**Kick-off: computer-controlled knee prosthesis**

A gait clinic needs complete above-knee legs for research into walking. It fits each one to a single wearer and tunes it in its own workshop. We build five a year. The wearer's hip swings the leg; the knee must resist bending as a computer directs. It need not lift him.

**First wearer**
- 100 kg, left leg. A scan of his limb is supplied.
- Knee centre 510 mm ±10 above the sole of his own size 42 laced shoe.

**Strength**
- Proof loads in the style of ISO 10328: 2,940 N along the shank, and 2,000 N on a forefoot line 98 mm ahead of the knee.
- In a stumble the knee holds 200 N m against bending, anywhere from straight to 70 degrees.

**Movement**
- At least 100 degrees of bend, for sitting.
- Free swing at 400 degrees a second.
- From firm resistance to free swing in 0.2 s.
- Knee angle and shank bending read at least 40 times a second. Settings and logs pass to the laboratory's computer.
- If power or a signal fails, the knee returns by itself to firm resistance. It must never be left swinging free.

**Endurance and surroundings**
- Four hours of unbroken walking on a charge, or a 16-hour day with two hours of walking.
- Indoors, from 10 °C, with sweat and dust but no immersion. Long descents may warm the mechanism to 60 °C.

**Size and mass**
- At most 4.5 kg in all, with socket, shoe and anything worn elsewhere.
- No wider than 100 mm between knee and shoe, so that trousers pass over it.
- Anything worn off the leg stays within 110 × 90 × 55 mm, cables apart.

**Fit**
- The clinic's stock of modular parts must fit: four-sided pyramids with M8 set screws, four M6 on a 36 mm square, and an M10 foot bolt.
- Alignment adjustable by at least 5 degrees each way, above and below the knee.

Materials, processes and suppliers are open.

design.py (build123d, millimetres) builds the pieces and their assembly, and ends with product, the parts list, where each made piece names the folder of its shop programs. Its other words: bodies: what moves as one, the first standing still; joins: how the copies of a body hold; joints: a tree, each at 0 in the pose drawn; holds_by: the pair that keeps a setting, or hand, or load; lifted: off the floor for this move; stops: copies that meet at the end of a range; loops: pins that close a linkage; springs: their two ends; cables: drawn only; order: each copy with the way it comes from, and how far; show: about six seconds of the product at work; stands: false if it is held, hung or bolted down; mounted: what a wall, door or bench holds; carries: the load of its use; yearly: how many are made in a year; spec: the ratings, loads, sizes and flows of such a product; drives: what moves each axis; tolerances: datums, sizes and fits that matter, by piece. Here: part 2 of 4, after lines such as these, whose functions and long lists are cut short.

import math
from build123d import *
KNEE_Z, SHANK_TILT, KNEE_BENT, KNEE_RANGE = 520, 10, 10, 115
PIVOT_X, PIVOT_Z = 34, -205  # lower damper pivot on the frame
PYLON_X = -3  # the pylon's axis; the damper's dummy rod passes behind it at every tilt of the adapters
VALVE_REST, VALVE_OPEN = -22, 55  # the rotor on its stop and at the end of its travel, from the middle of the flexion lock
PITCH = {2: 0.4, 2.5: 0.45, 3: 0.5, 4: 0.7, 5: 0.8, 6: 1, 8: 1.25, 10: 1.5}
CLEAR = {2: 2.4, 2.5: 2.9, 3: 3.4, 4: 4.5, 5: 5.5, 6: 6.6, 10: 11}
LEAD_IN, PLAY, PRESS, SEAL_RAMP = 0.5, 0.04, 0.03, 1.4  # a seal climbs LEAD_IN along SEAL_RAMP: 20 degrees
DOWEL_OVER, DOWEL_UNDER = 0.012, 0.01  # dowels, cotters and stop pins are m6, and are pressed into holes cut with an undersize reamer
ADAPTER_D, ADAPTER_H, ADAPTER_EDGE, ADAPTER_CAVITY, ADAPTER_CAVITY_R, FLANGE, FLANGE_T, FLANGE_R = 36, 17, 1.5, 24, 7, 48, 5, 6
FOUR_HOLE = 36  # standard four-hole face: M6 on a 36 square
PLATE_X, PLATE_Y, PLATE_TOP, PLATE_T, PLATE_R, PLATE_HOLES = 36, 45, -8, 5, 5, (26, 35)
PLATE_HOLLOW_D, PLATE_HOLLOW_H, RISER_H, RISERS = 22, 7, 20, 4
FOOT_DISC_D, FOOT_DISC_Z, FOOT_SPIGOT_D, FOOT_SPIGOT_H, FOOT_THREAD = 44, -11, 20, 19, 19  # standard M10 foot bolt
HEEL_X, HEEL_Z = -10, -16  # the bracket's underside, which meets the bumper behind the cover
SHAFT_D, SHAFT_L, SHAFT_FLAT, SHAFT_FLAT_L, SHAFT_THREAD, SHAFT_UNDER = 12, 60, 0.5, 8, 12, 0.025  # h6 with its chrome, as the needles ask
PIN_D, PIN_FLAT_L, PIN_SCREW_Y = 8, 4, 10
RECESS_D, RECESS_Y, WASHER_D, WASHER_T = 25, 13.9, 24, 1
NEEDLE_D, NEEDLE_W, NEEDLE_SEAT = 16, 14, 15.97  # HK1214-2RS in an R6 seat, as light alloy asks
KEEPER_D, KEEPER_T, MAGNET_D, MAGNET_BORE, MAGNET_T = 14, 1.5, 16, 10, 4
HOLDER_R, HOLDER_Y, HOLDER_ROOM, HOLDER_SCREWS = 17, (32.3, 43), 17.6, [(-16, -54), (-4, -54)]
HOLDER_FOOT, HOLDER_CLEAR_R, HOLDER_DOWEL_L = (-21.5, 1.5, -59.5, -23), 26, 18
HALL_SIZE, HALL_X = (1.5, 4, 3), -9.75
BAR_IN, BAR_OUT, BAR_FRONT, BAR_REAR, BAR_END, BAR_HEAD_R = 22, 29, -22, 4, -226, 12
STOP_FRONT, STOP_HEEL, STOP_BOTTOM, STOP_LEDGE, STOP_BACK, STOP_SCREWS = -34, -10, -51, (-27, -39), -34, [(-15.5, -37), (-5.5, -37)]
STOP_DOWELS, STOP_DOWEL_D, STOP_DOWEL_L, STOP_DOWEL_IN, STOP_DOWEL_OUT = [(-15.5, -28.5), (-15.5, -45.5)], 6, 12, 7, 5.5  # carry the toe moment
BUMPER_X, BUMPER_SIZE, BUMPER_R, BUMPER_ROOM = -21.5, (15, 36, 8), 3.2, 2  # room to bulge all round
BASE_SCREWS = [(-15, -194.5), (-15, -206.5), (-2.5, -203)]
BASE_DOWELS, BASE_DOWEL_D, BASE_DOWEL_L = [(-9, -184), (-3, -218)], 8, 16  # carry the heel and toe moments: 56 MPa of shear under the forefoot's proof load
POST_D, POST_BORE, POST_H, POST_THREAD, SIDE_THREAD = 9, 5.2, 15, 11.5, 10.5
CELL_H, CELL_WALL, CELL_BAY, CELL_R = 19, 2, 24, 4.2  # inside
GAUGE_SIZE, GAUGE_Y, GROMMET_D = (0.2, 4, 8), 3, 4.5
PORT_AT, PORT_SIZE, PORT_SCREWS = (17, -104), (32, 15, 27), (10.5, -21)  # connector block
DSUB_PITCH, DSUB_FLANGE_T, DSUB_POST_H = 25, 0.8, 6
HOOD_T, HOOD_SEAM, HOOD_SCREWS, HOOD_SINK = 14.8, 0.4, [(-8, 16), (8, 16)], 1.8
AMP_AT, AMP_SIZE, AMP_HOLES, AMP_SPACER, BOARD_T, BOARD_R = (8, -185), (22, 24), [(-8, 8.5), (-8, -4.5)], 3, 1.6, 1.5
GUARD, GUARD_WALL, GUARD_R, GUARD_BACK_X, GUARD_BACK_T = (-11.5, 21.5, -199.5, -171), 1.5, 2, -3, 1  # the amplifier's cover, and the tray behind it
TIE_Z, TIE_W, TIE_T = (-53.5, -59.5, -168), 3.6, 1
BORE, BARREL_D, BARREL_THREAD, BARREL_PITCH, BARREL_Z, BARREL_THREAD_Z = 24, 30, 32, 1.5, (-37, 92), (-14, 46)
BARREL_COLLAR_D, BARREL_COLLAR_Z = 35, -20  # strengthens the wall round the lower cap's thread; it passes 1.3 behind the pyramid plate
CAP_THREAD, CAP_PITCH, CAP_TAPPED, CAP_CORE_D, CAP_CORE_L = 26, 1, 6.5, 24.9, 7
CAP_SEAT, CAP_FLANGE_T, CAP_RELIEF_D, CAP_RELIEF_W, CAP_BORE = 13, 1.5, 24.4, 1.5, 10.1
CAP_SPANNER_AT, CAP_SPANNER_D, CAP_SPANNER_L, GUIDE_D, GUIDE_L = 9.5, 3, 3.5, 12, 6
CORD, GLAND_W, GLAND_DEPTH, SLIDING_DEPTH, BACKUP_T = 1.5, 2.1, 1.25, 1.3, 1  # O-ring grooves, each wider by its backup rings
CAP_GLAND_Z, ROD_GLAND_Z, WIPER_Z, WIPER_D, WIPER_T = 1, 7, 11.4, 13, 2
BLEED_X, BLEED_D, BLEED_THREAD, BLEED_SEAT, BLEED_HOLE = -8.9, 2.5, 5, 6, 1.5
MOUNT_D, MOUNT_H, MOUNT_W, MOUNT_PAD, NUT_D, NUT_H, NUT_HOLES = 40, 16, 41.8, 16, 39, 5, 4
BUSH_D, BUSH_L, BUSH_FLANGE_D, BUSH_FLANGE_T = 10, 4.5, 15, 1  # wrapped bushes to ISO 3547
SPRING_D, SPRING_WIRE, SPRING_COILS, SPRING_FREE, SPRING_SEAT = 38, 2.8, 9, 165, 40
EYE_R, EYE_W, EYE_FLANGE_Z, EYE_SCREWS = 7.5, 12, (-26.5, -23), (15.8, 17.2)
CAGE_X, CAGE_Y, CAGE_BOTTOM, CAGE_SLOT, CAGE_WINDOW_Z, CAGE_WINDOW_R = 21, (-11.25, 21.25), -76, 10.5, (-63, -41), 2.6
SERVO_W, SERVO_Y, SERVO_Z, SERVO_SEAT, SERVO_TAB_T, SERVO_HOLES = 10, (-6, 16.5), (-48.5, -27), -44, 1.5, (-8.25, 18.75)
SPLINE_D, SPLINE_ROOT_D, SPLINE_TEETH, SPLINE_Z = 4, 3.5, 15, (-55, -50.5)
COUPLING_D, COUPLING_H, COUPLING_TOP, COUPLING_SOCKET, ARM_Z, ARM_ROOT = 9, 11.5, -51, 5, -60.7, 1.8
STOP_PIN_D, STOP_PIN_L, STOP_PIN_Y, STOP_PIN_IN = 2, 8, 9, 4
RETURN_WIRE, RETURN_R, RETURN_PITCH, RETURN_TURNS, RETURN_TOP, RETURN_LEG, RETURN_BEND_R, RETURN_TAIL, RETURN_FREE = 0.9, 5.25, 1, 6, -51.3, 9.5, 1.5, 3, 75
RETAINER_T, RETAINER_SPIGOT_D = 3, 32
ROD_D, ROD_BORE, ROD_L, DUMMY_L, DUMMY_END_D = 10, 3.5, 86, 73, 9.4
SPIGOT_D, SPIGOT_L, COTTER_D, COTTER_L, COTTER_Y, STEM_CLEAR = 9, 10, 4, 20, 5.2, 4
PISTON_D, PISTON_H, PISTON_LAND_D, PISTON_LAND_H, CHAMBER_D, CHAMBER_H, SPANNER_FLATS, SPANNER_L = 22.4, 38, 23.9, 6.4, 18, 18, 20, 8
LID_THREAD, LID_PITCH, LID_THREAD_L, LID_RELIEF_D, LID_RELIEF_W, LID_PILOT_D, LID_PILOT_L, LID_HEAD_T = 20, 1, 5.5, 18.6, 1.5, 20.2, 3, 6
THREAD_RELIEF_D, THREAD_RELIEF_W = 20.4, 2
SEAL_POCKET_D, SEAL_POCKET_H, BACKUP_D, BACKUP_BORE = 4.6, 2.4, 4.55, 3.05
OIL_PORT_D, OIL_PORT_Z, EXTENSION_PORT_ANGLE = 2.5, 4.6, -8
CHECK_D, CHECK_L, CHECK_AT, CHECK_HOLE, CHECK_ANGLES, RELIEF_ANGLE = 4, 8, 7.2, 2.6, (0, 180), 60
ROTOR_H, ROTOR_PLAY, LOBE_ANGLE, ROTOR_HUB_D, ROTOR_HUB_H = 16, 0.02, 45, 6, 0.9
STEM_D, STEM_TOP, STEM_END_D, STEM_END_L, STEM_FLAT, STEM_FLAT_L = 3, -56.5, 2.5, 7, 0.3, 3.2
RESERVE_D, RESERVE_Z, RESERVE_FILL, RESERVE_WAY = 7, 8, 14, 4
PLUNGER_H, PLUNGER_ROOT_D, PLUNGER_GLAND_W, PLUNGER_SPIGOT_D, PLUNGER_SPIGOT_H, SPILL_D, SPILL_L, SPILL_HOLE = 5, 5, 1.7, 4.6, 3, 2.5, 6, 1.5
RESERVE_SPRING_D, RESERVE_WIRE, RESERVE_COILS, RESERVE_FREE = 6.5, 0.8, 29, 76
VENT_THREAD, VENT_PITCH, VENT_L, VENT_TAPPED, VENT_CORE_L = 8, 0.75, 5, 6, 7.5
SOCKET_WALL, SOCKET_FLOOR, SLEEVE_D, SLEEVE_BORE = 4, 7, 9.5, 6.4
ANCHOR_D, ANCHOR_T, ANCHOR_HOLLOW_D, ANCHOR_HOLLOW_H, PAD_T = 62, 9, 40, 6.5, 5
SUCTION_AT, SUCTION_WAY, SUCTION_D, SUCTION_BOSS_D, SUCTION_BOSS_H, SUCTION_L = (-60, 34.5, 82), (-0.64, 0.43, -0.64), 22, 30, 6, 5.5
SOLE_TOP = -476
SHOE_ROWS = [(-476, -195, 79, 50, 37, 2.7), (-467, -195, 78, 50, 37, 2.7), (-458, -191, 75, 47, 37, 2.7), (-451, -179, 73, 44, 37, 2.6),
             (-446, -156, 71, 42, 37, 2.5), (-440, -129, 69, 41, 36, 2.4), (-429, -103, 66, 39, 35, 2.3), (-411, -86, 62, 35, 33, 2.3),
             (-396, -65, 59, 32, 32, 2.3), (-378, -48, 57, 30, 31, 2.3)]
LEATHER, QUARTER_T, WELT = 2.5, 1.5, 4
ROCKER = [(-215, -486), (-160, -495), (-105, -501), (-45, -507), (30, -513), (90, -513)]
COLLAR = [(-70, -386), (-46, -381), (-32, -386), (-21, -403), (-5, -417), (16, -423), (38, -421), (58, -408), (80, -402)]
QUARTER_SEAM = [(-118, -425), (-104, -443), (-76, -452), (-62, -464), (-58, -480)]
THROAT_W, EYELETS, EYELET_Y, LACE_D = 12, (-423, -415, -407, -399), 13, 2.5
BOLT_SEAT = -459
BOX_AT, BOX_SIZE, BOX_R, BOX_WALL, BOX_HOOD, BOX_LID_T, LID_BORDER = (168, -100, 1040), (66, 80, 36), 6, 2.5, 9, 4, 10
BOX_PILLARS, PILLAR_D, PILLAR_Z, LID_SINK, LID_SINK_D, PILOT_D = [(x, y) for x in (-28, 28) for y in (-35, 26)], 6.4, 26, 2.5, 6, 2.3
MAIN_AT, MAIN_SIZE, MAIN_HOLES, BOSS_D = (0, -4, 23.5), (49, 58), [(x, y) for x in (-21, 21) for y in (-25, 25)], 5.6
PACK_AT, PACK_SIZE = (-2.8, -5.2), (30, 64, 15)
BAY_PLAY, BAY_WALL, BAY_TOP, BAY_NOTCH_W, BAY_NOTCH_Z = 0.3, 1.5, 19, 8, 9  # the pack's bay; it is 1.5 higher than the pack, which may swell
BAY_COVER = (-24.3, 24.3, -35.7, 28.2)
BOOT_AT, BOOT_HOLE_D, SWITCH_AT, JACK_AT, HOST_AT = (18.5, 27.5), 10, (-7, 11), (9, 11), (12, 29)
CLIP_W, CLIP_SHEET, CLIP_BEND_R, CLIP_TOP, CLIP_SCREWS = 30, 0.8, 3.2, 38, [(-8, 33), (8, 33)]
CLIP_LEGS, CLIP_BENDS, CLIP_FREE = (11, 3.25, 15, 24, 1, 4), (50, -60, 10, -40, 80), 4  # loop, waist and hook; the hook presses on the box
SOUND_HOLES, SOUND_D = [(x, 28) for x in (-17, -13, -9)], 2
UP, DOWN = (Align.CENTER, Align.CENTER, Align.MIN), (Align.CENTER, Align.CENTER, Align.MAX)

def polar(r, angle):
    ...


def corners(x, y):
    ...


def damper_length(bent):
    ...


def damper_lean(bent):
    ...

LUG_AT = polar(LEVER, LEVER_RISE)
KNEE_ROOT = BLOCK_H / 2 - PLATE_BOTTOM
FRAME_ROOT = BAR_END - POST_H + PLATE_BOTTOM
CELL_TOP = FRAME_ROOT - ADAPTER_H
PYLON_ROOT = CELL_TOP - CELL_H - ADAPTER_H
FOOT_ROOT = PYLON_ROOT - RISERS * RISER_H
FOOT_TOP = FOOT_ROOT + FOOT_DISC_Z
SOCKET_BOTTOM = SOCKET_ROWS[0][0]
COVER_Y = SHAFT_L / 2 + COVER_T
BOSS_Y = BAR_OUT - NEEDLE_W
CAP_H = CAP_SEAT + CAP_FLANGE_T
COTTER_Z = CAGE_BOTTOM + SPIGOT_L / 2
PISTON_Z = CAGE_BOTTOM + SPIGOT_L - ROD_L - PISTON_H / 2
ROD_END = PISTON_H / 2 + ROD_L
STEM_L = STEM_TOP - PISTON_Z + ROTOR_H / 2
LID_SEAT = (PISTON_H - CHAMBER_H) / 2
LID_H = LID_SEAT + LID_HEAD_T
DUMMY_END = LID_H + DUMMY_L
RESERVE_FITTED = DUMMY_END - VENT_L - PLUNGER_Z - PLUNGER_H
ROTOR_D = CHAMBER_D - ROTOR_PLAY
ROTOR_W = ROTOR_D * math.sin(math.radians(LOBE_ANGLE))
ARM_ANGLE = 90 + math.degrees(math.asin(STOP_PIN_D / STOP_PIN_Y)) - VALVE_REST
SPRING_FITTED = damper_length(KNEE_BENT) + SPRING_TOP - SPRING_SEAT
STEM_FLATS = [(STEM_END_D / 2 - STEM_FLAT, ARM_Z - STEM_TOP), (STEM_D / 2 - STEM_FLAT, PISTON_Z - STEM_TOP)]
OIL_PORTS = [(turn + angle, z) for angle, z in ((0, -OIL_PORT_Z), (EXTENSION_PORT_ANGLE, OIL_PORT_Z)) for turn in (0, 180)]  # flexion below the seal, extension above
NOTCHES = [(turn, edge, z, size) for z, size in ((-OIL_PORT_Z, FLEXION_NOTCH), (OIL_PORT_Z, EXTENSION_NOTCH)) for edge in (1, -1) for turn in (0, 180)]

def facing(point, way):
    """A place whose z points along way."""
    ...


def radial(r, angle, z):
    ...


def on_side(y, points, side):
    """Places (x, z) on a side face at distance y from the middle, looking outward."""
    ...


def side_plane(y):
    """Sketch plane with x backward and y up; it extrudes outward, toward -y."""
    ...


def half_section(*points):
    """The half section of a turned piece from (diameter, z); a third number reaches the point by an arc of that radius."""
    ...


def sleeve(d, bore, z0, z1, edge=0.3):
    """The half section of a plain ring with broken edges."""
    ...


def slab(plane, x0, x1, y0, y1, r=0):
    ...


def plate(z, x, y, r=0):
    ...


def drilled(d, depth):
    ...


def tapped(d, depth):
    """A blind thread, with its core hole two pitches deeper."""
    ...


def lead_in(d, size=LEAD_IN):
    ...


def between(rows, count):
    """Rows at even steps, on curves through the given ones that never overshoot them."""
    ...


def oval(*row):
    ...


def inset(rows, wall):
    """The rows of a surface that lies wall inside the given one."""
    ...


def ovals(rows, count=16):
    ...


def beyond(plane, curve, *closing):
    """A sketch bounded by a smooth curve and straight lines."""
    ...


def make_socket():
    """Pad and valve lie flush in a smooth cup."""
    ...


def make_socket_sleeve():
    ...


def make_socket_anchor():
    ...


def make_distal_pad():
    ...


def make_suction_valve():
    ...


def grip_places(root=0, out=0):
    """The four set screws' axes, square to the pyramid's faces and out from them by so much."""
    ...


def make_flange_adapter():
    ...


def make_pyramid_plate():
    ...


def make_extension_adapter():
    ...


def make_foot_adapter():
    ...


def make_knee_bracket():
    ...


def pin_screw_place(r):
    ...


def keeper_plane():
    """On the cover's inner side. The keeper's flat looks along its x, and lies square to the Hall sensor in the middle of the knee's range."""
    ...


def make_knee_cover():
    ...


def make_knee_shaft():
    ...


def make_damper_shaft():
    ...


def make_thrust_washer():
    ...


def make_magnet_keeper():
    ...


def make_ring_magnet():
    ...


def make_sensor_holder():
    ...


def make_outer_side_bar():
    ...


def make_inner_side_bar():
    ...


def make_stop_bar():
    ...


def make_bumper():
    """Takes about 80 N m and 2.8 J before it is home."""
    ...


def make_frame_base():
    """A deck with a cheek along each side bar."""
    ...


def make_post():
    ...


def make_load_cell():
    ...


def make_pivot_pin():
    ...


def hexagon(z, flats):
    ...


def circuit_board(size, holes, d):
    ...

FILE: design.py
# ---- Damper
def make_cylinder():
    """The outer thread ends well short of both mouths. The lower end, which takes the stance pressure, keeps the bar's full wall."""
    (z0, z1), top = BARREL_Z, BARREL_THREAD_Z[1]

    def mouth(z, way):
        """The cap's thread, and behind it the ramp that leads the seals into the bore."""
        steps = [(CAP_THREAD, 0), (CAP_THREAD, CAP_TAPPED), (CAP_CORE_D, CAP_TAPPED), (CAP_CORE_D, CAP_CORE_L), (BORE, CAP_CORE_L + SEAL_RAMP)]
        return [(d, z + way * deep) for d, deep in steps]

    with BuildPart() as cylinder:
        revolve(half_section((BARREL_COLLAR_D - 0.6, z0), (BARREL_COLLAR_D, z0 + 0.3), (BARREL_COLLAR_D, BARREL_COLLAR_Z),
                             (BARREL_THREAD, BARREL_COLLAR_Z + (BARREL_COLLAR_D - BARREL_THREAD) / 2), (BARREL_THREAD, top), (BARREL_D, top + 1),
                             (BARREL_D, z1 - 0.3), (BARREL_D - 0.6, z1), *mouth(z1, -1), *mouth(z0, 1)[::-1]), Axis.Z)
    return cylinder.part


def groove(rim, root, z0, z1):
    """The four corners of a groove in a half section, from z0 to z1."""
    return [(rim, z0), (root, z0), (root, z1), (rim, z1)]


def cap_spanner_places():
    return [Pos(0, s * CAP_SPANNER_AT, CAP_H) for s in (1, -1)]


def make_end_cap():
    """Screws into the cylinder up to its flange, and seals in the bore ahead of the thread. Inside, from the oil outward: the rod's guide, its seal with a backup ring, and the wiper."""
    nose, wide, start, relief = BORE - PLAY, GLAND_W + BACKUP_T, CAP_SEAT - CAP_TAPPED, CAP_SEAT - CAP_RELIEF_W
    with BuildPart() as cap:
        revolve(half_section((GUIDE_D + 0.6, 0), (nose - 0.4, 0), (nose, 0.2), *groove(nose, BORE - 2 * GLAND_DEPTH, CAP_GLAND_Z, CAP_GLAND_Z + wide), (nose, start),
                             (CAP_THREAD - 1.4, start), (CAP_THREAD, start + 0.7), *groove(CAP_THREAD, CAP_RELIEF_D, relief, CAP_SEAT)[:3], (BARREL_D, CAP_SEAT), (BARREL_D, CAP_H - 0.3),
                             (BARREL_D - 0.6, CAP_H), (CAP_BORE, CAP_H), *groove(CAP_BORE, WIPER_D, WIPER_Z + WIPER_T, WIPER_Z),
                             *groove(CAP_BORE, ROD_D + 2 * SLIDING_DEPTH, ROD_GLAND_Z + wide, ROD_GLAND_Z), (CAP_BORE, GUIDE_L), (GUIDE_D, GUIDE_L), (GUIDE_D, 0.3)), Axis.Z)
        with Locations(*cap_spanner_places()):
            drilled(CAP_SPANNER_D, CAP_SPANNER_L)
        with Locations((BLEED_X, 0, CAP_H)):  # to fill and bleed; the screw's cone seats on the small hole
            drilled(BLEED_D, BLEED_THREAD)
            drilled(BLEED_D - PITCH[BLEED_D], BLEED_SEAT)
            drilled(BLEED_HOLE, CAP_H)
    return cap.part


def make_backup_ring():
    with BuildPart() as ring:  # keeps the stem's seal out of the rod's bore
        Cylinder(BACKUP_D / 2, BACKUP_T, align=UP)
        Hole(BACKUP_BORE / 2)
    return ring.part


def mount_outline(z=-MOUNT_H / 2):
    with BuildSketch(Plane.XY.offset(z)) as outline:
        Circle(MOUNT_D / 2)
        Rectangle(MOUNT_PAD, MOUNT_W)
        fillet([v for v in outline.vertices() if abs(abs(v.X) - MOUNT_PAD / 2) < 0.01 and abs(v.Y) < MOUNT_W / 2 - 1], 3.5)
    return outline.sketch


def make_mount_ring():
    with BuildPart() as ring:
        extrude(mount_outline(), MOUNT_H)
        Hole(BARREL_THREAD / 2)
        with Locations(*on_side(MOUNT_W / 2, [(0, 0)], 1)):
            drilled(BUSH_D, MOUNT_W)
    return ring.part


def nut_hole_places():
    return [radial(NUT_D / 2, 360 * k / NUT_HOLES, NUT_H / 2) for k in range(NUT_HOLES)]


def make_ring_nut():
    with BuildPart() as nut:
        revolve(sleeve(NUT_D, BARREL_THREAD, 0, NUT_H), Axis.Z)
        with Locations(*nut_hole_places()):
            drilled(2.5, 1.6)  # for a hook spanner
    return nut.part


def make_extension_spring():
    with BuildPart() as spring:
        Cylinder(SPRING_D / 2, SPRING_FITTED, align=UP)
        Hole(SPRING_D / 2 - SPRING_WIRE)
    return spring.part


def make_spring_retainer():
    with BuildPart() as retainer:
        revolve(half_section((ROD_D + 0.1, 0), (RETAINER_SPIGOT_D - 1, 0), (RETAINER_SPIGOT_D, LEAD_IN), (RETAINER_SPIGOT_D, RETAINER_T / 2), (SPRING_D, RETAINER_T / 2),
                             (SPRING_D, RETAINER_T), (ROD_D + 0.1, RETAINER_T)), Axis.Z)
    return retainer.part


def eye_outline(y=0):
    with BuildSketch(side_plane(y)) as outline:
        Circle(EYE_R)
        add(slab(Plane.XY, -EYE_R, EYE_R, EYE_FLANGE_Z[1], 0))
    return outline.sketch


def make_bearing_housing():
    with BuildPart() as housing:
        extrude(plate(EYE_FLANGE_Z[0], CAGE_X, -2 * CAGE_Y[0]), EYE_FLANGE_Z[1] - EYE_FLANGE_Z[0])
        extrude(eye_outline(), EYE_W / 2, both=True)
        with Locations(*on_side(EYE_W / 2, [(0, 0)], 1)):
            drilled(BUSH_D, EYE_W)
            lead_in(BUSH_D, 0.3)
        with Locations(*[(x, y, EYE_FLANGE_Z[1]) for x, y in corners(*EYE_SCREWS)]):
            drilled(CLEAR[2.5], EYE_FLANGE_Z[1] - EYE_FLANGE_Z[0])
    return housing.part


def cage_window(x=0):
    return slab(Plane.YZ.offset(x), SERVO_Y[0] - 0.25, SERVO_Y[1] + 0.25, *CAGE_WINDOW_Z, CAGE_WINDOW_R)


def cotter_places(x, z):
    """Two pins in notches of the rod hold it in the bracket, and clock the piston's ports to the rotor's stop."""
    return [facing((x, s * COTTER_Y, z), (1, 0, 0)) for s in (1, -1)]


def make_servo_bracket():
    top = EYE_FLANGE_Z[0]
    with BuildPart() as bracket:  # leads the damper's force round the servo
        extrude(slab(Plane.XY.offset(CAGE_BOTTOM), -CAGE_X / 2, CAGE_X / 2, *CAGE_Y), top - CAGE_BOTTOM)
        extrude(plate(SERVO_SEAT, CAGE_SLOT, 4 * CAGE_Y[1]), top - SERVO_SEAT, mode=Mode.SUBTRACT)
        extrude(cage_window(), CAGE_X, both=True, mode=Mode.SUBTRACT)
        with Locations(*[(x, y, top) for x, y in corners(*EYE_SCREWS)]):
            tapped(2.5, 7.5)
        with Locations(*[(0, y, SERVO_SEAT) for y in SERVO_HOLES]):
            tapped(2, 5.5)
        with Locations(facing((0, 0, CAGE_BOTTOM), (0, 0, -1))):  # the rod bears on this socket's floor
            drilled(SPIGOT_D, SPIGOT_L)
            lead_in(SPIGOT_D)
            drilled(STEM_CLEAR, CAGE_WINDOW_Z[0] + 1 - CAGE_BOTTOM)
        with Locations(*cotter_places(CAGE_X / 2, COTTER_Z)):
            drilled(COTTER_D - DOWEL_UNDER, CAGE_X)
        with Locations((0, STOP_PIN_Y, CAGE_WINDOW_Z[0])):
            drilled(STOP_PIN_D - DOWEL_UNDER, STOP_PIN_IN)
    return bracket.part


def spline_points(play=0):
    return [polar(((SPLINE_D, SPLINE_ROOT_D)[k % 2] + play) / 2, 180 * k / SPLINE_TEETH) for k in range(2 * SPLINE_TEETH)]


def spline(z, play=0):
    with BuildSketch(Plane.XY.offset(z)) as sketch:
        Polygon(*spline_points(play), align=None)
    return sketch.sketch


def make_coupling():
    with BuildPart() as coupling:
        revolve(sleeve(COUPLING_D, 0, -COUPLING_H, 0), Axis.Z)
        extrude(spline(0, PLAY), -COUPLING_SOCKET, mode=Mode.SUBTRACT)
        drilled(STEM_END_D, COUPLING_H)
        with Locations(radial(COUPLING_D / 2, 0, ARM_Z - COUPLING_TOP)):
            drilled(2, COUPLING_D / 2)
        with Locations(radial(COUPLING_D / 2, ARM_ANGLE, ARM_Z - COUPLING_TOP)):
            drilled(STOP_PIN_D - DOWEL_UNDER, COUPLING_D / 2 - ARM_ROOT)
    return coupling.part


def return_spring_angles():
    """Where the coil begins, behind the leg on the window's wall, and how far it winds, to the tail behind the coupling's arm."""
    reach = math.hypot(RETURN_LEG, RETURN_R)
    first = 180 + math.degrees(math.asin((0.25 - SERVO_Y[0] - RETURN_WIRE / 2) / reach) + math.acos(RETURN_R / reach))
    tail = ARM_ANGLE + VALVE_REST + math.degrees(math.asin((STOP_PIN_D + RETURN_WIRE) / 2 / math.hypot(RETURN_R, RETURN_BEND_R)))
    return first, 360 * RETURN_TURNS + (tail - math.degrees(math.atan2(RETURN_BEND_R, RETURN_R)) - first) % 360


def return_spring_path():
    first, wound = return_spring_angles()
    with BuildLine() as path:
        coil = Helix(RETURN_PITCH, RETURN_PITCH * wound / 360, RETURN_R, (0, 0, RETURN_TOP), (0, 0, -1), lefthand=True, mode=Mode.PRIVATE)
        start = coil @ 0
        coil = coil.rotate(Axis.Z, first - math.degrees(math.atan2(start.Y, start.X)))
        Line(coil @ 0 - (coil % 0) * RETURN_LEG, coil @ 0)
        add(coil)
        down = (coil % 1).cross(Vector((coil @ 1).X, (coil @ 1).Y)).normalized()
        bend = TangentArc(coil @ 1, coil @ 1 + (coil % 1 + down) * RETURN_BEND_R, tangent=coil % 1)
        Line(bend @ 1, bend @ 1 + down * RETURN_TAIL)
    return path.edges()


def make_return_spring():
    """Turns the rotor back to its stop, and the slack servo with it: 40 N mm there, 80 at the end of the travel."""
    with BuildPart() as spring:
        for edge in return_spring_path():
            with BuildSketch(Plane(edge @ 0, z_dir=edge % 0)):
                Circle(RETURN_WIRE / 2)
            sweep(path=edge, is_frenet=True)
    return spring.part


def valve_places(z, angles=(*CHECK_ANGLES, RELIEF_ANGLE)):
    """In an outer face of piston or lid, round the rod."""
    return [Pos(*polar(CHECK_AT, a), z) for a in angles]


def valve_seats(z, thick):
    """In the wall under z. The working pressure is outside the piston, and holds each valve on its shoulder."""
    with Locations(*valve_places(z)):
        drilled(CHECK_D, CHECK_L)
        drilled(CHECK_HOLE, thick)


def spanner_flats(z0, z1, turn=0):
    for side in (turn, turn + 180):
        extrude(slab(Plane.XY.offset(z0), SPANNER_FLATS / 2, BORE, -BORE, BORE).rotate(Axis.Z, side), z1 - z0, mode=Mode.SUBTRACT)


def make_piston():
    """One piece with the working rod, whose spigot passes the cap's seals without touching them."""
    end, land, gland, room = PISTON_H / 2, PISTON_LAND_H / 2, GLAND_W / 2 + BACKUP_T, CHAMBER_H / 2
    rod, spigot, neck, relief = ROD_D - PLAY, SPIGOT_D - PLAY / 2, ROD_END - SPIGOT_L, 0.5 - room
    with BuildPart() as piston:
        revolve(half_section((LID_PILOT_D + 0.4, -end), (PISTON_D, -end), (PISTON_D, -land), (PISTON_LAND_D, -land), *groove(PISTON_LAND_D, BORE - 2 * SLIDING_DEPTH, -gland, gland),
                             (PISTON_LAND_D, land), (PISTON_D, land), (PISTON_D, end - LEAD_IN), (PISTON_D - 1, end), (rod, end), (rod, neck - SEAL_RAMP), (spigot, neck),
                             (spigot, ROD_END - LEAD_IN), (spigot - 1, ROD_END), (ROD_BORE, ROD_END), (ROD_BORE, room), (CHAMBER_D, room), (CHAMBER_D, relief), (THREAD_RELIEF_D, relief),
                             (THREAD_RELIEF_D, relief - THREAD_RELIEF_W), (LID_THREAD, relief - THREAD_RELIEF_W), (LID_THREAD, LID_PILOT_L - end), (LID_PILOT_D, LID_PILOT_L - end),
                             (LID_PILOT_D, 0.2 - end)), Axis.Z)
        with Locations(facing((0, 0, room), (0, 0, -1))):
            drilled(SEAL_POCKET_D, SEAL_POCKET_H)
        valve_seats(end, end - room)
        spanner_flats(end - SPANNER_L, end, 90)
        with Locations(*[radial(BORE / 2, a, z) for a, z in OIL_PORTS]):
            drilled(OIL_PORT_D, 4)
        with Locations(*cotter_places(ROD_D, COTTER_Z - PISTON_Z)):
            drilled(COTTER_D - DOWEL_UNDER, 2 * ROD_D)
    return piston.part


def make_piston_lid():
    """Screws into the piston on a pilot. It is one piece with the dummy rod, which is as thick as the working rod and holds the oil's reservoir, open to the piston's chamber."""
    rod, pilot, core, mouth = ROD_D - PLAY, LID_PILOT_D - PLAY / 2, VENT_THREAD - VENT_PITCH, DUMMY_END - VENT_CORE_L
    with BuildPart() as lid:
        revolve(half_section((RESERVE_WAY, 0), (LID_RELIEF_D, 0), (LID_THREAD, 0.7), *groove(LID_THREAD, LID_RELIEF_D, LID_THREAD_L, LID_THREAD_L + LID_RELIEF_W)[:3],
                             (pilot, LID_THREAD_L + LID_RELIEF_W), (pilot, LID_SEAT), (PISTON_D, LID_SEAT), (PISTON_D, LID_H - 0.3), (PISTON_D - 0.6, LID_H), (rod, LID_H),
                             (rod, DUMMY_END - 1), (DUMMY_END_D, DUMMY_END), (VENT_THREAD, DUMMY_END), (VENT_THREAD, DUMMY_END - VENT_TAPPED), (core, DUMMY_END - VENT_TAPPED),
                             (core, mouth), (RESERVE_D, mouth - 0.5), (RESERVE_D, RESERVE_Z), (RESERVE_WAY, RESERVE_Z)), Axis.Z)
        valve_seats(LID_H, LID_H)
        spanner_flats(LID_SEAT, LID_H, 90)
    return lid.part


def make_reservoir_plunger():
    """Its spring keeps 1 to 10 bar on up to 1.75 ml of spare oil. It moves only as the oil warms, is squeezed or is lost, and so rides with the rod"""
    d, low, top = RESERVE_D - PLAY, (PLUNGER_H - PLUNGER_GLAND_W) / 2, PLUNGER_H + PLUNGER_SPIGOT_H
    with BuildPart() as plunger:
        revolve(half_section((SPILL_D, 0), (d - 0.6, 0), (d, 0.3), *groove(d, PLUNGER_ROOT_D, low, low + PLUNGER_GLAND_W), (d, PLUNGER_H), (PLUNGER_SPIGOT_D, PLUNGER_H),
                             (PLUNGER_SPIGOT_D, top), (SPILL_HOLE, top), (SPILL_HOLE, SPILL_L), (SPILL_D, SPILL_L)), Axis.Z)
    return plunger.part


def make_reservoir_spring():
    with BuildPart() as spring:
        Cylinder(RESERVE_SPRING_D / 2, RESERVE_FITTED, align=UP)
        Hole(RESERVE_SPRING_D / 2 - RESERVE_WIRE)
    return spring.part


def notch_floor(turn, edge, size):
    """Three points of a metering groove's floor: where it begins, under the lobe, and past the rotor's flat."""
    _, angle, depth = size
    return [polar(ROTOR_D / 2 - depth * part, turn + edge * (LOBE_ANGLE + angle * (part - 1))) for part in (-0.2, 0.65, 1.5)]


def notch(turn, edge, z, size):
    floor = notch_floor(turn, edge, size)
    with BuildSketch(Plane.XY.offset(z)) as sketch:
        with BuildLine():
            ThreePointArc(*floor)
            Polyline(floor[2], polar(ROTOR_D, turn + edge * LOBE_ANGLE), polar(ROTOR_D, turn + edge * (LOBE_ANGLE - size[1])), floor[0])
        make_face()
    return sketch.sketch


def make_valve_rotor():
    """Lapped into the piston. Where it shuts a port it overlaps it by 1.9 or more all round."""
    with BuildPart() as rotor:
        Cylinder(ROTOR_D / 2, ROTOR_H)
        Box(2 * ROTOR_D, ROTOR_W, ROTOR_H, mode=Mode.INTERSECT)
        with Locations((0, 0, ROTOR_H / 2)):
            Cylinder(ROTOR_HUB_D / 2, ROTOR_HUB_H, align=UP)
        Hole(STEM_D / 2)
        for turn, edge, z, size in NOTCHES:
            extrude(notch(turn, edge, z, size), size[0] / 2, both=True, mode=Mode.SUBTRACT)
        with Locations(radial(CHAMBER_D / 2, 0, 0)):
            drilled(2, CHAMBER_D / 2)
    return rotor.part


def make_valve_shaft():
    """The upper flat lies on a thinner end, so that no edge meets a seal."""
    d, end = STEM_D - PLAY / 2, STEM_END_D - PLAY / 2
    with BuildPart() as shaft:
        revolve(half_section((0, -STEM_L), (end, -STEM_L), (d, 0.7 - STEM_L), (d, -STEM_END_L - 0.7), (end, -STEM_END_L), (end, -0.2), (end - 0.4, 0), (0, 0)), Axis.Z)
        with Locations(*[(r + STEM_D / 2, 0, z) for r, z in STEM_FLATS]):
            Box(STEM_D, STEM_D, STEM_FLAT_L, mode=Mode.SUBTRACT)
    return shaft.part


# ---- Belt box
def box_side(y, z):
    return Plane((BOX_SIZE[0] / 2, y, z), x_dir=(0, 1, 0), z_dir=(1, 0, 0)).location


BOOT_PLACE = facing((BOOT_AT[0], -BOX_SIZE[1] / 2, BOOT_AT[1]), (0, -1, 0))
MAIN_SCREWS = [(MAIN_AT[0] + x, MAIN_AT[1] + y) for x, y in MAIN_HOLES]
BAY_LEFT, BAY_RIGHT = (PACK_AT[0] + s * (PACK_SIZE[0] / 2 + BAY_PLAY) for s in (-1, 1))
BAY_END = PACK_AT[1] + PACK_SIZE[1] / 2 + BAY_PLAY


def lid_outline(z, less=0):
    w, h, _ = BOX_SIZE
    return slab(Plane.XY.offset(z), less - w / 2, w / 2 - less, less - h / 2, h / 2 - BOX_HOOD - less, max(BOX_R - less, 1))


def make_belt_box():
    w, h, deep = BOX_SIZE
    with BuildPart() as box:
        extrude(plate(0, w, h, BOX_R), deep)
        extrude(plate(BOX_WALL, w - 2 * BOX_WALL, h - 2 * BOX_WALL, BOX_R - BOX_WALL), deep - 2 * BOX_WALL, mode=Mode.SUBTRACT)
        extrude(lid_outline(deep, BOX_WALL), -BOX_WALL, mode=Mode.SUBTRACT)
        with Locations(*[(x, y, deep) for x, y in BOX_PILLARS]):
            Cylinder(PILLAR_D / 2, deep - PILLAR_Z, align=DOWN)
            drilled(PILOT_D, deep - PILLAR_Z)
        extrude(slab(Plane.XY, BAY_LEFT - BAY_WALL, BAY_LEFT, -h / 2, BAY_END + BAY_WALL), BAY_TOP)
        extrude(slab(Plane.XY, BAY_LEFT, BAY_RIGHT - BAY_PLAY, BAY_END, BAY_END + BAY_WALL), BAY_TOP)
        extrude(slab(Plane.XY.offset(BAY_NOTCH_Z), -BAY_NOTCH_W / 2, BAY_NOTCH_W / 2, BAY_END, BAY_END + BAY_WALL), BAY_TOP - BAY_NOTCH_Z, mode=Mode.SUBTRACT)  # for the pack's leads
        with Locations(*[(x, y, BAY_TOP) for x, y in MAIN_SCREWS]):
            Cylinder(BOSS_D / 2, BAY_TOP, align=DOWN)
            drilled(1.7, 9)
        with Locations(*CLIP_SCREWS):
            Cylinder(3.5, 9, align=UP)
            Cylinder(PILOT_D / 2, 9, align=UP, mode=Mode.SUBTRACT)
        for place, d in ((BOOT_PLACE, BOOT_HOLE_D), (box_side(*SWITCH_AT), 6.3), (box_side(*JACK_AT), 8.3), (box_side(*HOST_AT), GROMMET_D)):
            with Locations(place):
                drilled(d, BOX_WALL)
        with Locations(*on_side(h / 2, SOUND_HOLES, -1)):
            drilled(SOUND_D, BOX_WALL)  # under the beeper
    return box.part


def make_battery_cover():
    """Shuts the pack's bay toward the board's pins, and with its skirt toward the lugs of switch and jack. It lies under the board, on the same screws."""
    with BuildPart() as cover:
        extrude(slab(Plane.XY.offset(BAY_TOP), *BAY_COVER, BOARD_R), BAY_WALL)
        extrude(slab(Plane.XY.offset(BAY_TOP), BAY_RIGHT, BAY_RIGHT + BAY_WALL, *BAY_COVER[2:]), BOX_WALL + BAY_PLAY - BAY_TOP)
        with Locations(*[(x, y, MAIN_AT[2]) for x, y in MAIN_SCREWS]):
            Cylinder(BOSS_D / 2, MAIN_AT[2] - BAY_TOP, align=DOWN)
            drilled(CLEAR[2.5], MAIN_AT[2] - BAY_TOP)
    return cover.part


def make_box_lid():
    deep = BOX_SIZE[2]
    with BuildPart() as lid:
        extrude(lid_outline(deep), BOX_LID_T)
        fillet(lid.edges().group_by(Axis.Z)[-1], 2)
        extrude(lid_outline(deep, BOX_WALL + 0.3), -2)
        extrude(lid_outline(deep, BOX_WALL + 1.8), -2, mode=Mode.SUBTRACT)
        extrude(lid_outline(deep, LID_BORDER), BOX_LID_T - BOX_WALL, mode=Mode.SUBTRACT)  # headroom for the plugs
        with Locations(*[(x, y, deep) for x, y in BOX_PILLARS]):
            drilled(PILLAR_D + 3, 2)
        with Locations(*[(x, y, deep + BOX_LID_T) for x, y in BOX_PILLARS]):
            drilled(CLEAR[3], BOX_LID_T)
        for x, y in BOX_PILLARS:  # the screws' heads lie in notches at the corners
            with BuildSketch(Plane.XY.offset(deep + BOX_LID_T)):
                with Locations((x + math.copysign(LID_SINK_D, x), y + math.copysign(LID_SINK_D, y))):
                    RectangleRounded(3 * LID_SINK_D, 3 * LID_SINK_D, LID_SINK_D / 2)
            extrude(amount=-LID_SINK, mode=Mode.SUBTRACT)
    return lid.part


def make_belt_clip():
    """Lies along +x from its top edge, on z = 0, and stands off toward +z."""
    with BuildPart() as clip:
        with BuildSketch(side_plane(0)):
            with BuildLine():
                at, heading = Vector(0, CLIP_SHEET / 2), Vector(1, 0)
                for leg, bend in zip(CLIP_LEGS, (*CLIP_BENDS, 0)):
                    at = Line(at, at + heading * leg) @ 1
                    if bend:
                        arc = JernArc(at, heading, CLIP_BEND_R + CLIP_SHEET / 2, bend)
                        at, heading = arc @ 1, arc % 1
            trace(line_width=CLIP_SHEET)
        extrude(amount=CLIP_W / 2, both=True)
        with Locations(*[(CLIP_TOP - y, x, CLIP_SHEET) for x, y in CLIP_SCREWS]):
            drilled(CLEAR[3], CLIP_SHEET)
    return clip.part


def make_controller_board():
    return circuit_board(MAIN_SIZE, MAIN_HOLES, 2.7)


# ---- Bought parts
def make_screw(d, length, head, high, shape="cap"):
    key = {2: 1.5, 2.2: 1.5, 2.5: 1.5, 2.9: 2, 3: 2.5, 4: 2.5, 5: 3, 6: 4, 8: 4, 10: 8}[d] if shape != "set" else d / 2
    top = 0 if shape in ("sunk", "set") else high
    heads = {"cap": [(d, 0), (head, 0), (head, high)], "button": [(d, 0), (head, 0), (head, 0.15 * high), (0.55 * head, high, -0.5 * head)],
             "sunk": [(d, -high), (head, 0)], "set": [(d, 0)]}
    with BuildPart() as screw:
        revolve(half_section((0, -length), (0.85 * d, -length), (d, 0.075 * d - length), *heads[shape], (0, top)), Axis.Z)
        extrude(hexagon(top, key), -0.45 * d if shape != "button" else -0.6 * high, mode=Mode.SUBTRACT)
    return screw.part


def cap_screw(d, length):
    return make_screw(d, length, {2: 3.8, 3: 5.5, 10: 16}[d], d)


def button_screw(d, length):
    return make_screw(d, length, {2.5: 4.7, 5: 9.5, 6: 10.5}[d], 0.55 * d, "button")


def sunk_screw(d, length):
    return make_screw(d, length, 2.24 * d, 0.62 * d, "sunk")


def set_screw(d, length):
    return make_screw(d, length, d, 0, "set")


def tapping_screw(d, length):
    return make_screw(d, length, {2.2: 4, 2.9: 5.5}[d], 0.8 * d, "button")


def make_ring(d, bore, high):
    with BuildPart() as ring:
        Cylinder(d / 2, high, align=UP)
        if bore:
            Hole(bore / 2)
    return ring.part


def make_block(x, y, z, r=0):
    with BuildPart() as block:
        extrude(plate(-z / 2, x, y, r), z)
    return block.part


def make_o_ring(bore, cord):
    with BuildPart() as ring:
        Torus((bore + cord) / 2, cord / 2)
    return ring.part


def make_dowel(d, length):
    with BuildPart() as dowel:
        revolve(sleeve(d, 0, 0, length, d / 10), Axis.Z)
    return dowel.part


def make_bleed_screw():
    core = BLEED_D - PITCH[BLEED_D]
    with BuildPart() as screw:
        revolve(half_section((0, 0), (BLEED_D, 0), (BLEED_D, 1 - BLEED_THREAD), (core, -BLEED_THREAD), (core, (core - BLEED_HOLE) / 2 - BLEED_SEAT), (0.4, (0.4 - BLEED_HOLE) / 2 - BLEED_SEAT),
                             (0, (0.4 - BLEED_HOLE) / 2 - BLEED_SEAT)), Axis.Z)
        extrude(hexagon(0, 1.3), -2, mode=Mode.SUBTRACT)
    return screw.part


def make_vent_screw():
    with BuildPart() as screw:
        revolve(sleeve(VENT_THREAD, 0, -VENT_L, 0, 0.4), Axis.Z)
        extrude(hexagon(0, 4), -VENT_L, mode=Mode.SUBTRACT)
    return screw.part


def make_cartridge():
    """A check or relief valve, whose knurled band bites into the reamed seat."""
    band = CHECK_D + 0.08
    with BuildPart() as valve:
        revolve(half_section((CHECK_HOLE, -CHECK_L), (CHECK_D - 0.1, -CHECK_L), (CHECK_D - 0.1, -6), (band, -5), (band, 0), (CHECK_HOLE, 0)), Axis.Z)
    return valve.part


def make_pivot_bush():
    d = BUSH_D + PRESS
    with BuildPart() as bush:
        revolve(half_section((PIN_D, -BUSH_L), (d - 0.6, -BUSH_L), (d, 0.6 - BUSH_L), (d, 0), (BUSH_FLANGE_D, 0), (BUSH_FLANGE_D, BUSH_FLANGE_T), (PIN_D, BUSH_FLANGE_T)), Axis.Z)
    return bush.part


def make_lined_bush(d, bore, length):
    with BuildPart() as bush:
        revolve(sleeve(d + PRESS, bore, 0, length, 0.2), Axis.Z)
    return bush.part


def make_servo_case():
    with BuildPart() as case:
        extrude(slab(Plane.XY.offset(SERVO_Z[0]), -SERVO_W / 2, SERVO_W / 2, *SERVO_Y, 1), SERVO_Z[1] - SERVO_Z[0])
        extrude(slab(Plane.XY.offset(SERVO_SEAT), -SERVO_W / 2, SERVO_W / 2, SERVO_HOLES[0] - 2, SERVO_HOLES[1] + 2, 1), SERVO_TAB_T)
        with Locations((0, 0, SERVO_Z[0])):
            Cylinder(4.5, SERVO_Z[0] - SPLINE_Z[1], align=DOWN)
        with Locations(facing((0, 0, SPLINE_Z[1]), (0, 0, -1))):
            drilled(SPLINE_D + 0.05, 6)
        with Locations(*[(0, y, SERVO_SEAT + SERVO_TAB_T) for y in SERVO_HOLES]):
            drilled(2.2, SERVO_TAB_T)
    return case.part

def make_servo_output():
    with BuildPart() as output:
        extrude(spline(SPLINE_Z[0]), SPLINE_Z[1] - SPLINE_Z[0])
        with Locations((0, 0, SPLINE_Z[1])):
            Cylinder(SPLINE_D / 2, 6, align=UP)
    return output.part


def d_shell(z, grow):
    with BuildSketch(Plane.XY.offset(z)) as shell:
        Trapezoid(16.9 + 2 * grow, 7.9 + 2 * grow, 80)
        fillet(shell.vertices(), 2 + grow)
    return shell.sketch


def make_dsub_socket():
    with BuildPart() as socket:
        extrude(plate(0, 30.8, 12.5, 1), DSUB_FLANGE_T)
        extrude(d_shell(DSUB_FLANGE_T, 0), DSUB_POST_H - 0.2)
        extrude(plate(0, 18, 9.5, 2.6), -4)
        extrude(plate(-4, 12, 4), -3)  # solder cups
        with Locations((DSUB_PITCH / 2, 0), (-DSUB_PITCH / 2, 0)):
            Hole(1.6)
    return socket.part


def make_jack_post():
    with BuildPart() as post:
        extrude(hexagon(0, 4.75), DSUB_POST_H)
        Cylinder(1.5, 6, align=DOWN)
        with Locations((0, 0, DSUB_POST_H)):
            drilled(3, 5)
    return post.part


def make_dsub_plug():
    with BuildPart() as plug:
        with BuildSketch(side_plane(0)) as hood:
            Polygon((-18, 0), (18, 0), (18, 11), (8, 31), (-8, 31), (-18, 11), align=None)
            fillet(hood.vertices().group_by(Axis.Y)[1:][0], 4)
        extrude(amount=HOOD_T / 2, both=True)
        chamfer(plug.faces().sort_by(Axis.Y)[0].edges() + plug.faces().sort_by(Axis.Y)[-1].edges(), 1)
        with BuildSketch(side_plane(0)):  # the seam between the hood's halves
            add(hood.sketch_local)
            offset(amount=-HOOD_SEAM, mode=Mode.SUBTRACT)
        extrude(amount=HOOD_SEAM / 2, both=True, mode=Mode.SUBTRACT)
        with Locations(*on_side(HOOD_T / 2, HOOD_SCREWS, 1)):
            drilled(4.6, HOOD_SINK)
            drilled(1.7, HOOD_T - 2)
        revolve(half_section((0, 31), (12, 31), (9, 54), (7.6, 54), (7.6, 40), (0, 40)), Axis.Z)
        extrude(d_shell(0, 0.7), 0.5 - DSUB_POST_H)
        extrude(d_shell(0, 0.1), 0.5 - DSUB_POST_H, mode=Mode.SUBTRACT)
        with Locations((DSUB_PITCH / 2, 0, 40), (-DSUB_PITCH / 2, 0, 40)):
            drilled(6, 26)
            drilled(3.2, 40)
    return plug.part


def make_jack_screw():
    with BuildPart() as screw:
        revolve(half_section((0, -18), (3, -18), (3, 0), (4.5, 0), (4.5, 10), (5.6, 11), (5.6, 21), (4.6, 22), (0, 22)), Axis.Z)
    return screw.part


def make_cable_tie():
    """Round the outer side bar and a bundle of leads on its outer face."""
    x, y = BAR_REAR - 8, -BAR_OUT - 6.2

    def loop(t):
        with BuildSketch() as sketch:
            Polygon((BAR_FRONT, -BAR_IN), (BAR_FRONT, -BAR_OUT), (x - 4.5, y), (x + 4.5, y), (BAR_REAR, -BAR_OUT), (BAR_REAR, -BAR_IN), align=None)
            if t:
                offset(amount=t)
        return sketch.sketch

    with BuildPart() as tie:
        extrude(loop(TIE_T), TIE_W / 2, both=True)
        extrude(slab(Plane.XY, BAR_REAR + 0.5, BAR_REAR + 4.5, -BAR_OUT, -BAR_OUT + 5), TIE_W / 2 + 0.7, both=True)
        extrude(loop(0), TIE_W, both=True, mode=Mode.SUBTRACT)
    return tie.part


def make_relief_tie(wide, high):
    """Drawn tight round leads, behind the grommet that they leave by."""
    with BuildPart() as tie:
        extrude(plate(0, wide + 2 * TIE_T, high + 2 * TIE_T, high / 2), 2.5)
        extrude(slab(Plane.XY, -wide / 2 - 3.5, -wide / 2 - 0.5, -1.5, 1.5), 2.5)
        extrude(plate(0, wide, high, high / 2 - 0.2), 2.5, mode=Mode.SUBTRACT)
    return tie.part


def make_cable_boot():
    with BuildPart() as boot:
        revolve(half_section((7.4, -BOX_WALL - 1.5), (BOOT_HOLE_D + 2, -BOX_WALL - 1.5), (BOOT_HOLE_D + 2, -BOX_WALL), (BOOT_HOLE_D, -BOX_WALL), (BOOT_HOLE_D, 0),
                             (BOOT_HOLE_D + 2, 0), (BOOT_HOLE_D + 2, 2), (10, 3), (8.6, 14), (7.4, 14)), Axis.Z)
    return boot.part


def make_grommet(d, bore, length):
    with BuildPart() as grommet:
        revolve(half_section((bore, -length), (d, -length), (d, 0), (d + 2, 0), (d + 2, 0.8), (bore + 1, 1.2), (bore, 0.7)), Axis.Z)
    return grommet.part


def make_host_plug():
    with BuildPart() as plug:
        revolve(half_section((0, 0), (3.5, 0), (6.5, 5), (6.5, 15), (2.5, 15), (2.5, 23), (1.9, 24), (2.4, 25), (1, 26), (0, 26)), Axis.Z)
    return plug.part


def make_switch():
    with BuildPart() as switch:
        extrude(plate(-BOX_WALL, 13, 8), -10)
        extrude(plate(-BOX_WALL - 10, 10, 0.8), -5)
        revolve(half_section((0, -BOX_WALL), (6, -BOX_WALL), (6, 5), (2.7, 5), (3.3, 13.5), (0, 14.7)), Axis.Z)
    return switch.part


def make_charge_jack():
    with BuildPart() as jack:
        revolve(half_section((0, -13), (6.5, -13), (6.5, -8), (8, -8), (8, 0), (10, 0), (10, 2), (5.7, 2), (5.7, -7), (0, -7)), Axis.Z)
    return jack.part


def make_nut(d, flats, high):
    with BuildPart() as nut:
        extrude(hexagon(0, flats), high)
        Hole(d / 2)
    return nut.part


def shoe_form(wall):
    """The last, wall inside the shoe's outer skin, open past the sole and the collar."""
    first, *rows, last = inset(SHOE_ROWS, wall)
    past = 1 + wall / 2
    return ovals([(first[0] - past, *first[1:]), *rows, (last[0] + past, *last[1:])])


def make_foot():
    """A solid-ankle foot: foam moulded over a wooden keel."""
    with BuildPart() as foot:
        loft(shoe_form(LEATHER + 0.3))
        extrude(plate(SOLE_TOP, 500, 200), FOOT_TOP - SOLE_TOP, mode=Mode.INTERSECT)
        with Locations((PYLON_X, 0, FOOT_TOP)):
            drilled(FOOT_SPIGOT_D + 0.2, FOOT_SPIGOT_H + 1)
            lead_in(FOOT_SPIGOT_D + 0.2, 1)
            drilled(CLEAR[10], FOOT_TOP - SOLE_TOP)
        with Locations((PYLON_X, 0, BOLT_SEAT)):
            drilled(22, BOLT_SEAT - SOLE_TOP)
    return foot.part


def instep(z, y, off):
    """The point of the shoe's front at height z and y from its middle, off above the leather."""
    _, front, back, half, _, n = min(between(inset(SHOE_ROWS, -off), 400), key=lambda row: abs(row[0] - z))
    return round(front + (back - front) / 2 * (1 - (1 - abs(y / half) ** n) ** (1 / n)), 1), y, z


def make_shoe_upper():
    with BuildPart() as quarters:
        loft(shoe_form(-QUARTER_T))
        extrude(beyond(side_plane(0), QUARTER_SEAM, (100, -480), (100, -370), (-118, -370)), 80, both=True, mode=Mode.INTERSECT)
        extrude(slab(Plane.XY.offset(SOLE_TOP), -150, -20, -THROAT_W / 2, THROAT_W / 2), 120, mode=Mode.SUBTRACT)
    with BuildPart() as upper:
        loft(shoe_form(0))
        add(quarters.part)
        loft(shoe_form(LEATHER), mode=Mode.SUBTRACT)
        extrude(beyond(side_plane(0), COLLAR, (80, -370), (-70, -370)), 80, both=True, mode=Mode.SUBTRACT)
        split(bisect_by=Plane.XY.offset(SOLE_TOP))
        with Locations(*[facing(instep(z, s * EYELET_Y, 4), (-0.7, 0.3 * s, 0.7)) for z in EYELETS for s in (1, -1)]):
            drilled(LACE_D + 1.5, 10)
    return upper.part


def make_shoe_sole():
    _, *edge = inset(SHOE_ROWS, -WELT)[0]
    with BuildPart() as sole:
        extrude(oval(SOLE_TOP, *edge), 45, dir=(0, 0, -1))
        extrude(beyond(side_plane(0), ROCKER, (ROCKER[-1][0], -530), (ROCKER[0][0], -530)), 80, both=True, mode=Mode.SUBTRACT)
    return sole.part


# ---- Where things stand
SHANK = Pos(0, 0, KNEE_Z) * Rot(0, SHANK_TILT, 0)
THIGH = SHANK * Rot(0, KNEE_BENT, 0)
PYLON = SHANK * Pos(PYLON_X, 0, 0)
BARREL = SHANK * Pos(PIVOT_X, 0, PIVOT_Z) * Rot(0, damper_lean(KNEE_BENT), 0)
ROD = BARREL * Pos(0, 0, damper_length(KNEE_BENT))
PISTON = ROD * Pos(0, 0, PISTON_Z)
VALVE = ROD * Rot(0, 0, VALVE_REST)
KEEPER = THIGH * keeper_plane().location
PORT = SHANK * Plane((PORT_AT[0], -BAR_OUT - PORT_SIZE[1] / 2, PORT_AT[1]), x_dir=(0, 0, 1), z_dir=(1, 0, 0)).location
PLUG = PORT * Pos(0, 0, DSUB_FLANGE_T + DSUB_POST_H)
AMP = SHANK * Pos(AMP_AT[0], -BAR_OUT - AMP_SPACER, AMP_AT[1]) * Rot(90, 0, 0)
CELL = PYLON * Pos(0, 0, CELL_TOP - CELL_H)
BOX = Pos(*BOX_AT) * Rot(90, 0, 0)
HOST_PLUG = facing((76, 61, HOST_AT[1]), (-0.5, -0.85, 0))
FLIP, ACROSS = Rot(180, 0, 0), Rot(90, 0, 0)
CLIP = BOX * Plane((0, CLIP_TOP, 0), x_dir=(0, -1, 0), z_dir=(0, 0, -1)).location
ADAPTERS = [THIGH * Pos(0, 0, KNEE_ROOT), PYLON * Pos(0, 0, FRAME_ROOT) * FLIP, PYLON * Pos(0, 0, PYLON_ROOT)]
EXTENSIONS = [PYLON * Pos(0, 0, PYLON_ROOT - k * RISER_H) for k in range(RISERS)]
GRIPS = {"Alignment screw": [root * place for root in ADAPTERS for place in grip_places(0, 12)],
         "Extension screw": [root * place for root in EXTENSIONS for place in grip_places(-RISER_H, 10)]}
CAPS = [BARREL * Pos(0, 0, BARREL_Z[1] - CAP_SEAT), BARREL * Pos(0, 0, BARREL_Z[0] + CAP_SEAT) * FLIP]
CEILING, LID = PISTON * Pos(0, 0, CHAMBER_H / 2), PISTON * FLIP * Pos(0, 0, CHAMBER_H / 2)  # of the piston's chamber, whose floor is the lid
ENDS = [PISTON * Pos(0, 0, PISTON_H / 2), LID * Pos(0, 0, LID_H)]  # the outer faces of piston and lid
ARM = VALVE * radial(ARM_ROOT, ARM_ANGLE, ARM_Z)
SIDES = (-1, 1)
GAUGES = [(s * (FLANGE / 2 - CELL_WALL - GAUGE_SIZE[0] / 2), y, CELL_H / 2) for s in SIDES for y in (-GAUGE_Y, GAUGE_Y)]

if __name__ == "__main__":
    flange_adapter, pyramid_plate, extension_adapter = make_flange_adapter(), make_pyramid_plate(), make_extension_adapter()
    thrust_washer, post, pivot_pin, pivot_bush, end_cap, ring_nut = make_thrust_washer(), make_post(), make_pivot_pin(), make_pivot_bush(), make_end_cap(), make_ring_nut()
    alignment_screw, extension_screw, base_dowel, bleed_screw = set_screw(8, 12), set_screw(8, 10), make_dowel(BASE_DOWEL_D + DOWEL_OVER, BASE_DOWEL_L), make_bleed_screw()
    socket_screw, cell_screw, plate_screw, post_screw = button_screw(6, 20), button_screw(6, 12), button_screw(5, 12), button_screw(5, 30)
    stop_screw, base_screw, holder_screw, block_screw, eye_screw = sunk_screw(4, 16), sunk_screw(5, 16), cap_screw(3, 10), cap_screw(3, 16), button_screw(2.5, 10)
    servo_screw, amp_screw, guard_screw, socket_sleeve = cap_screw(2, 6), cap_screw(2, 10), cap_screw(2, 8), make_socket_sleeve()
    stop_dowel, holder_dowel = make_dowel(STOP_DOWEL_D + DOWEL_OVER, STOP_DOWEL_L), make_dowel(STOP_DOWEL_D + DOWEL_OVER, HOLDER_DOWEL_L)
    cotter, stop_pin = make_dowel(COTTER_D, COTTER_L), make_dowel(STOP_PIN_D, STOP_PIN_L)
    box_screw, board_screw, hood_screw = tapping_screw(2.9, 9.5), tapping_screw(2.2, 13), tapping_screw(2.2, 9.5)
    needle, spacer, cartridge = make_ring(NEEDLE_D, SHAFT_D + PRESS, NEEDLE_W), make_ring(4, 2.2, AMP_SPACER - GUARD_BACK_T), make_cartridge()
    bore_seal, rod_seal, rod_guide = make_o_ring(BORE - 2 * GLAND_DEPTH, CORD), make_o_ring(ROD_D, CORD), make_lined_bush(GUIDE_D, ROD_D, GUIDE_L)
    gauge, jack_post, jack_screw, cable_tie = make_block(*GAUGE_SIZE), make_jack_post(), make_jack_screw(), make_cable_tie()
    lead_grommet = make_grommet(GROMMET_D, 2.7, BOX_WALL)
    cap_backup, rod_backup = make_ring(BORE, BORE - 2 * GLAND_DEPTH, BACKUP_T), make_ring(ROD_D + 2 * SLIDING_DEPTH, ROD_D, BACKUP_T)
    piston_backup, wiper = make_ring(BORE, BORE - 2 * SLIDING_DEPTH, BACKUP_T), make_ring(WIPER_D, ROD_D - 0.4, WIPER_T)
    flange_holes = [Pos(x, y, ADAPTER_H - FLANGE_T) * FLIP for x, y in corners(FOUR_HOLE, FOUR_HOLE)]
    plate_holes = [Pos(x, y, PLATE_TOP) for x, y in corners(*PLATE_HOLES)]
    assembly = Compound(children=[
        THIGH * make_socket(),  # Socket-1
        *[THIGH * Pos(x, y, SOCKET_BOTTOM) * socket_sleeve for x, y in corners(FOUR_HOLE, FOUR_HOLE)],  # Socket sleeve
        THIGH * Pos(0, 0, SOCKET_BOTTOM + SOCKET_FLOOR) * make_socket_anchor(),  # Socket anchor-1
        THIGH * Pos(0, 0, SOCKET_BOTTOM + SOCKET_FLOOR + ANCHOR_T) * make_distal_pad(),  # Distal pad-1
        THIGH * facing(SUCTION_AT, SUCTION_WAY) * make_suction_valve(),  # Suction valve-1
        *[place * flange_adapter for place in ADAPTERS],  # Flange adapter
        *[ADAPTERS[0] * hole * socket_screw for hole in flange_holes],  # Socket screw
        *[place * pyramid_plate for place in ADAPTERS[:2]],  # Pyramid plate
        *[ADAPTERS[0] * hole * plate_screw for hole in plate_holes],  # Plate screw
        *[place * alignment_screw for place in GRIPS["Alignment screw"]],  # Alignment screw
        *[place * extension_screw for place in GRIPS["Extension screw"]],  # Extension screw
        THIGH * make_knee_bracket(),  # Knee bracket-1
        THIGH * make_knee_cover(),  # Knee cover-1
        THIGH * ACROSS * make_knee_shaft(),  # Knee shaft-1
        THIGH * Pos(0, 0, SHAFT_D / 2 - SHAFT_FLAT + 10) * set_screw(5, 10),  # Shaft set screw-1
        THIGH * Pos(LUG_AT[0], 0, LUG_AT[1]) * ACROSS * make_damper_shaft(),  # Damper shaft-1
        THIGH * pin_screw_place(PIN_D / 2 - SHAFT_FLAT + 4) * set_screw(3, 4),  # Pin set screw-1
        *[THIGH * on_side(RECESS_Y, [(0, 0)], s)[0] * thrust_washer for s in SIDES],  # Thrust washer
        THIGH * on_side(COVER_Y, [(0, 0)], -1)[0] * plate_screw,  # Cover screw-1
        KEEPER * make_magnet_keeper(),  # Magnet keeper-1
        KEEPER * Pos(0, 0, KEEPER_T) * make_ring_magnet(),  # Ring magnet-1
        KEEPER * Pos(0, 0, KEEPER_T + MAGNET_T) * button_screw(5, 16),  # Keeper screw-1
        SHANK * make_outer_side_bar(),  # Outer side bar-1
        SHANK * make_inner_side_bar(),  # Inner side bar-1
        *[SHANK * on_side(BOSS_Y, [(0, 0)], s)[0] * needle for s in SIDES],  # Needle bearing
        SHANK * make_stop_bar(),  # Stop bar-1
        SHANK * Pos(BUMPER_X, 0, HEEL_Z - BUMPER_SIZE[2]) * make_bumper(),  # Bumper-1
        *[SHANK * place * stop_screw for s in SIDES for place in on_side(BAR_OUT, STOP_SCREWS, s)],  # Stop screw
        *[SHANK * place * stop_dowel for place in on_side(BAR_IN - STOP_DOWEL_IN, STOP_DOWELS, -1)],  # Stop dowel
        *[SHANK * place * holder_dowel for place in on_side(BAR_IN - STOP_DOWEL_IN, STOP_DOWELS, 1)],  # Holder dowel
        SHANK * make_frame_base(),  # Frame base-1
        *[SHANK * place * base_screw for s in SIDES for place in on_side(BAR_OUT, BASE_SCREWS, s)],  # Base screw
        *[SHANK * place * base_dowel for s in SIDES for place in on_side(BAR_OUT - BASE_DOWEL_L, BASE_DOWELS, s)],  # Base dowel
        SHANK * make_sensor_holder(),  # Sensor holder-1
        SHANK * Pos(HALL_X, COVER_Y + KEEPER_T + MAGNET_T / 2, 0) * make_block(*HALL_SIZE),  # Hall sensor-1
        *[SHANK * place * holder_screw for place in on_side(BAR_OUT + 4, HOLDER_SCREWS, 1)],  # Holder screw
        *[SHANK * on_side(BAR_OUT, [(PIVOT_X, PIVOT_Z)], s)[0] * pivot_pin for s in SIDES],  # Pivot pin
        *[ADAPTERS[1] * hole * Pos(0, 0, -PLATE_T - POST_H) * post for hole in plate_holes],  # Post
        *[ADAPTERS[1] * hole * post_screw for hole in plate_holes],  # Post screw
        CELL * make_load_cell(),  # Load cell-1
        *[CELL * Pos(*at) * gauge for at in GAUGES],  # Strain gauge
        *[place * hole * cell_screw for place in ADAPTERS[1:] for hole in flange_holes],  # Cell screw
        *[place * extension_adapter for place in EXTENSIONS],  # Extension adapter
        PYLON * Pos(0, 0, FOOT_ROOT) * make_foot_adapter(),  # Foot adapter-1
        SHANK * make_foot(),  # Foot-1
        PYLON * Pos(0, 0, BOLT_SEAT) * FLIP * make_ring(20, 10.5, 2),  # Foot washer-1
        PYLON * Pos(0, 0, BOLT_SEAT - 2) * FLIP * cap_screw(10, 60),  # Foot bolt-1
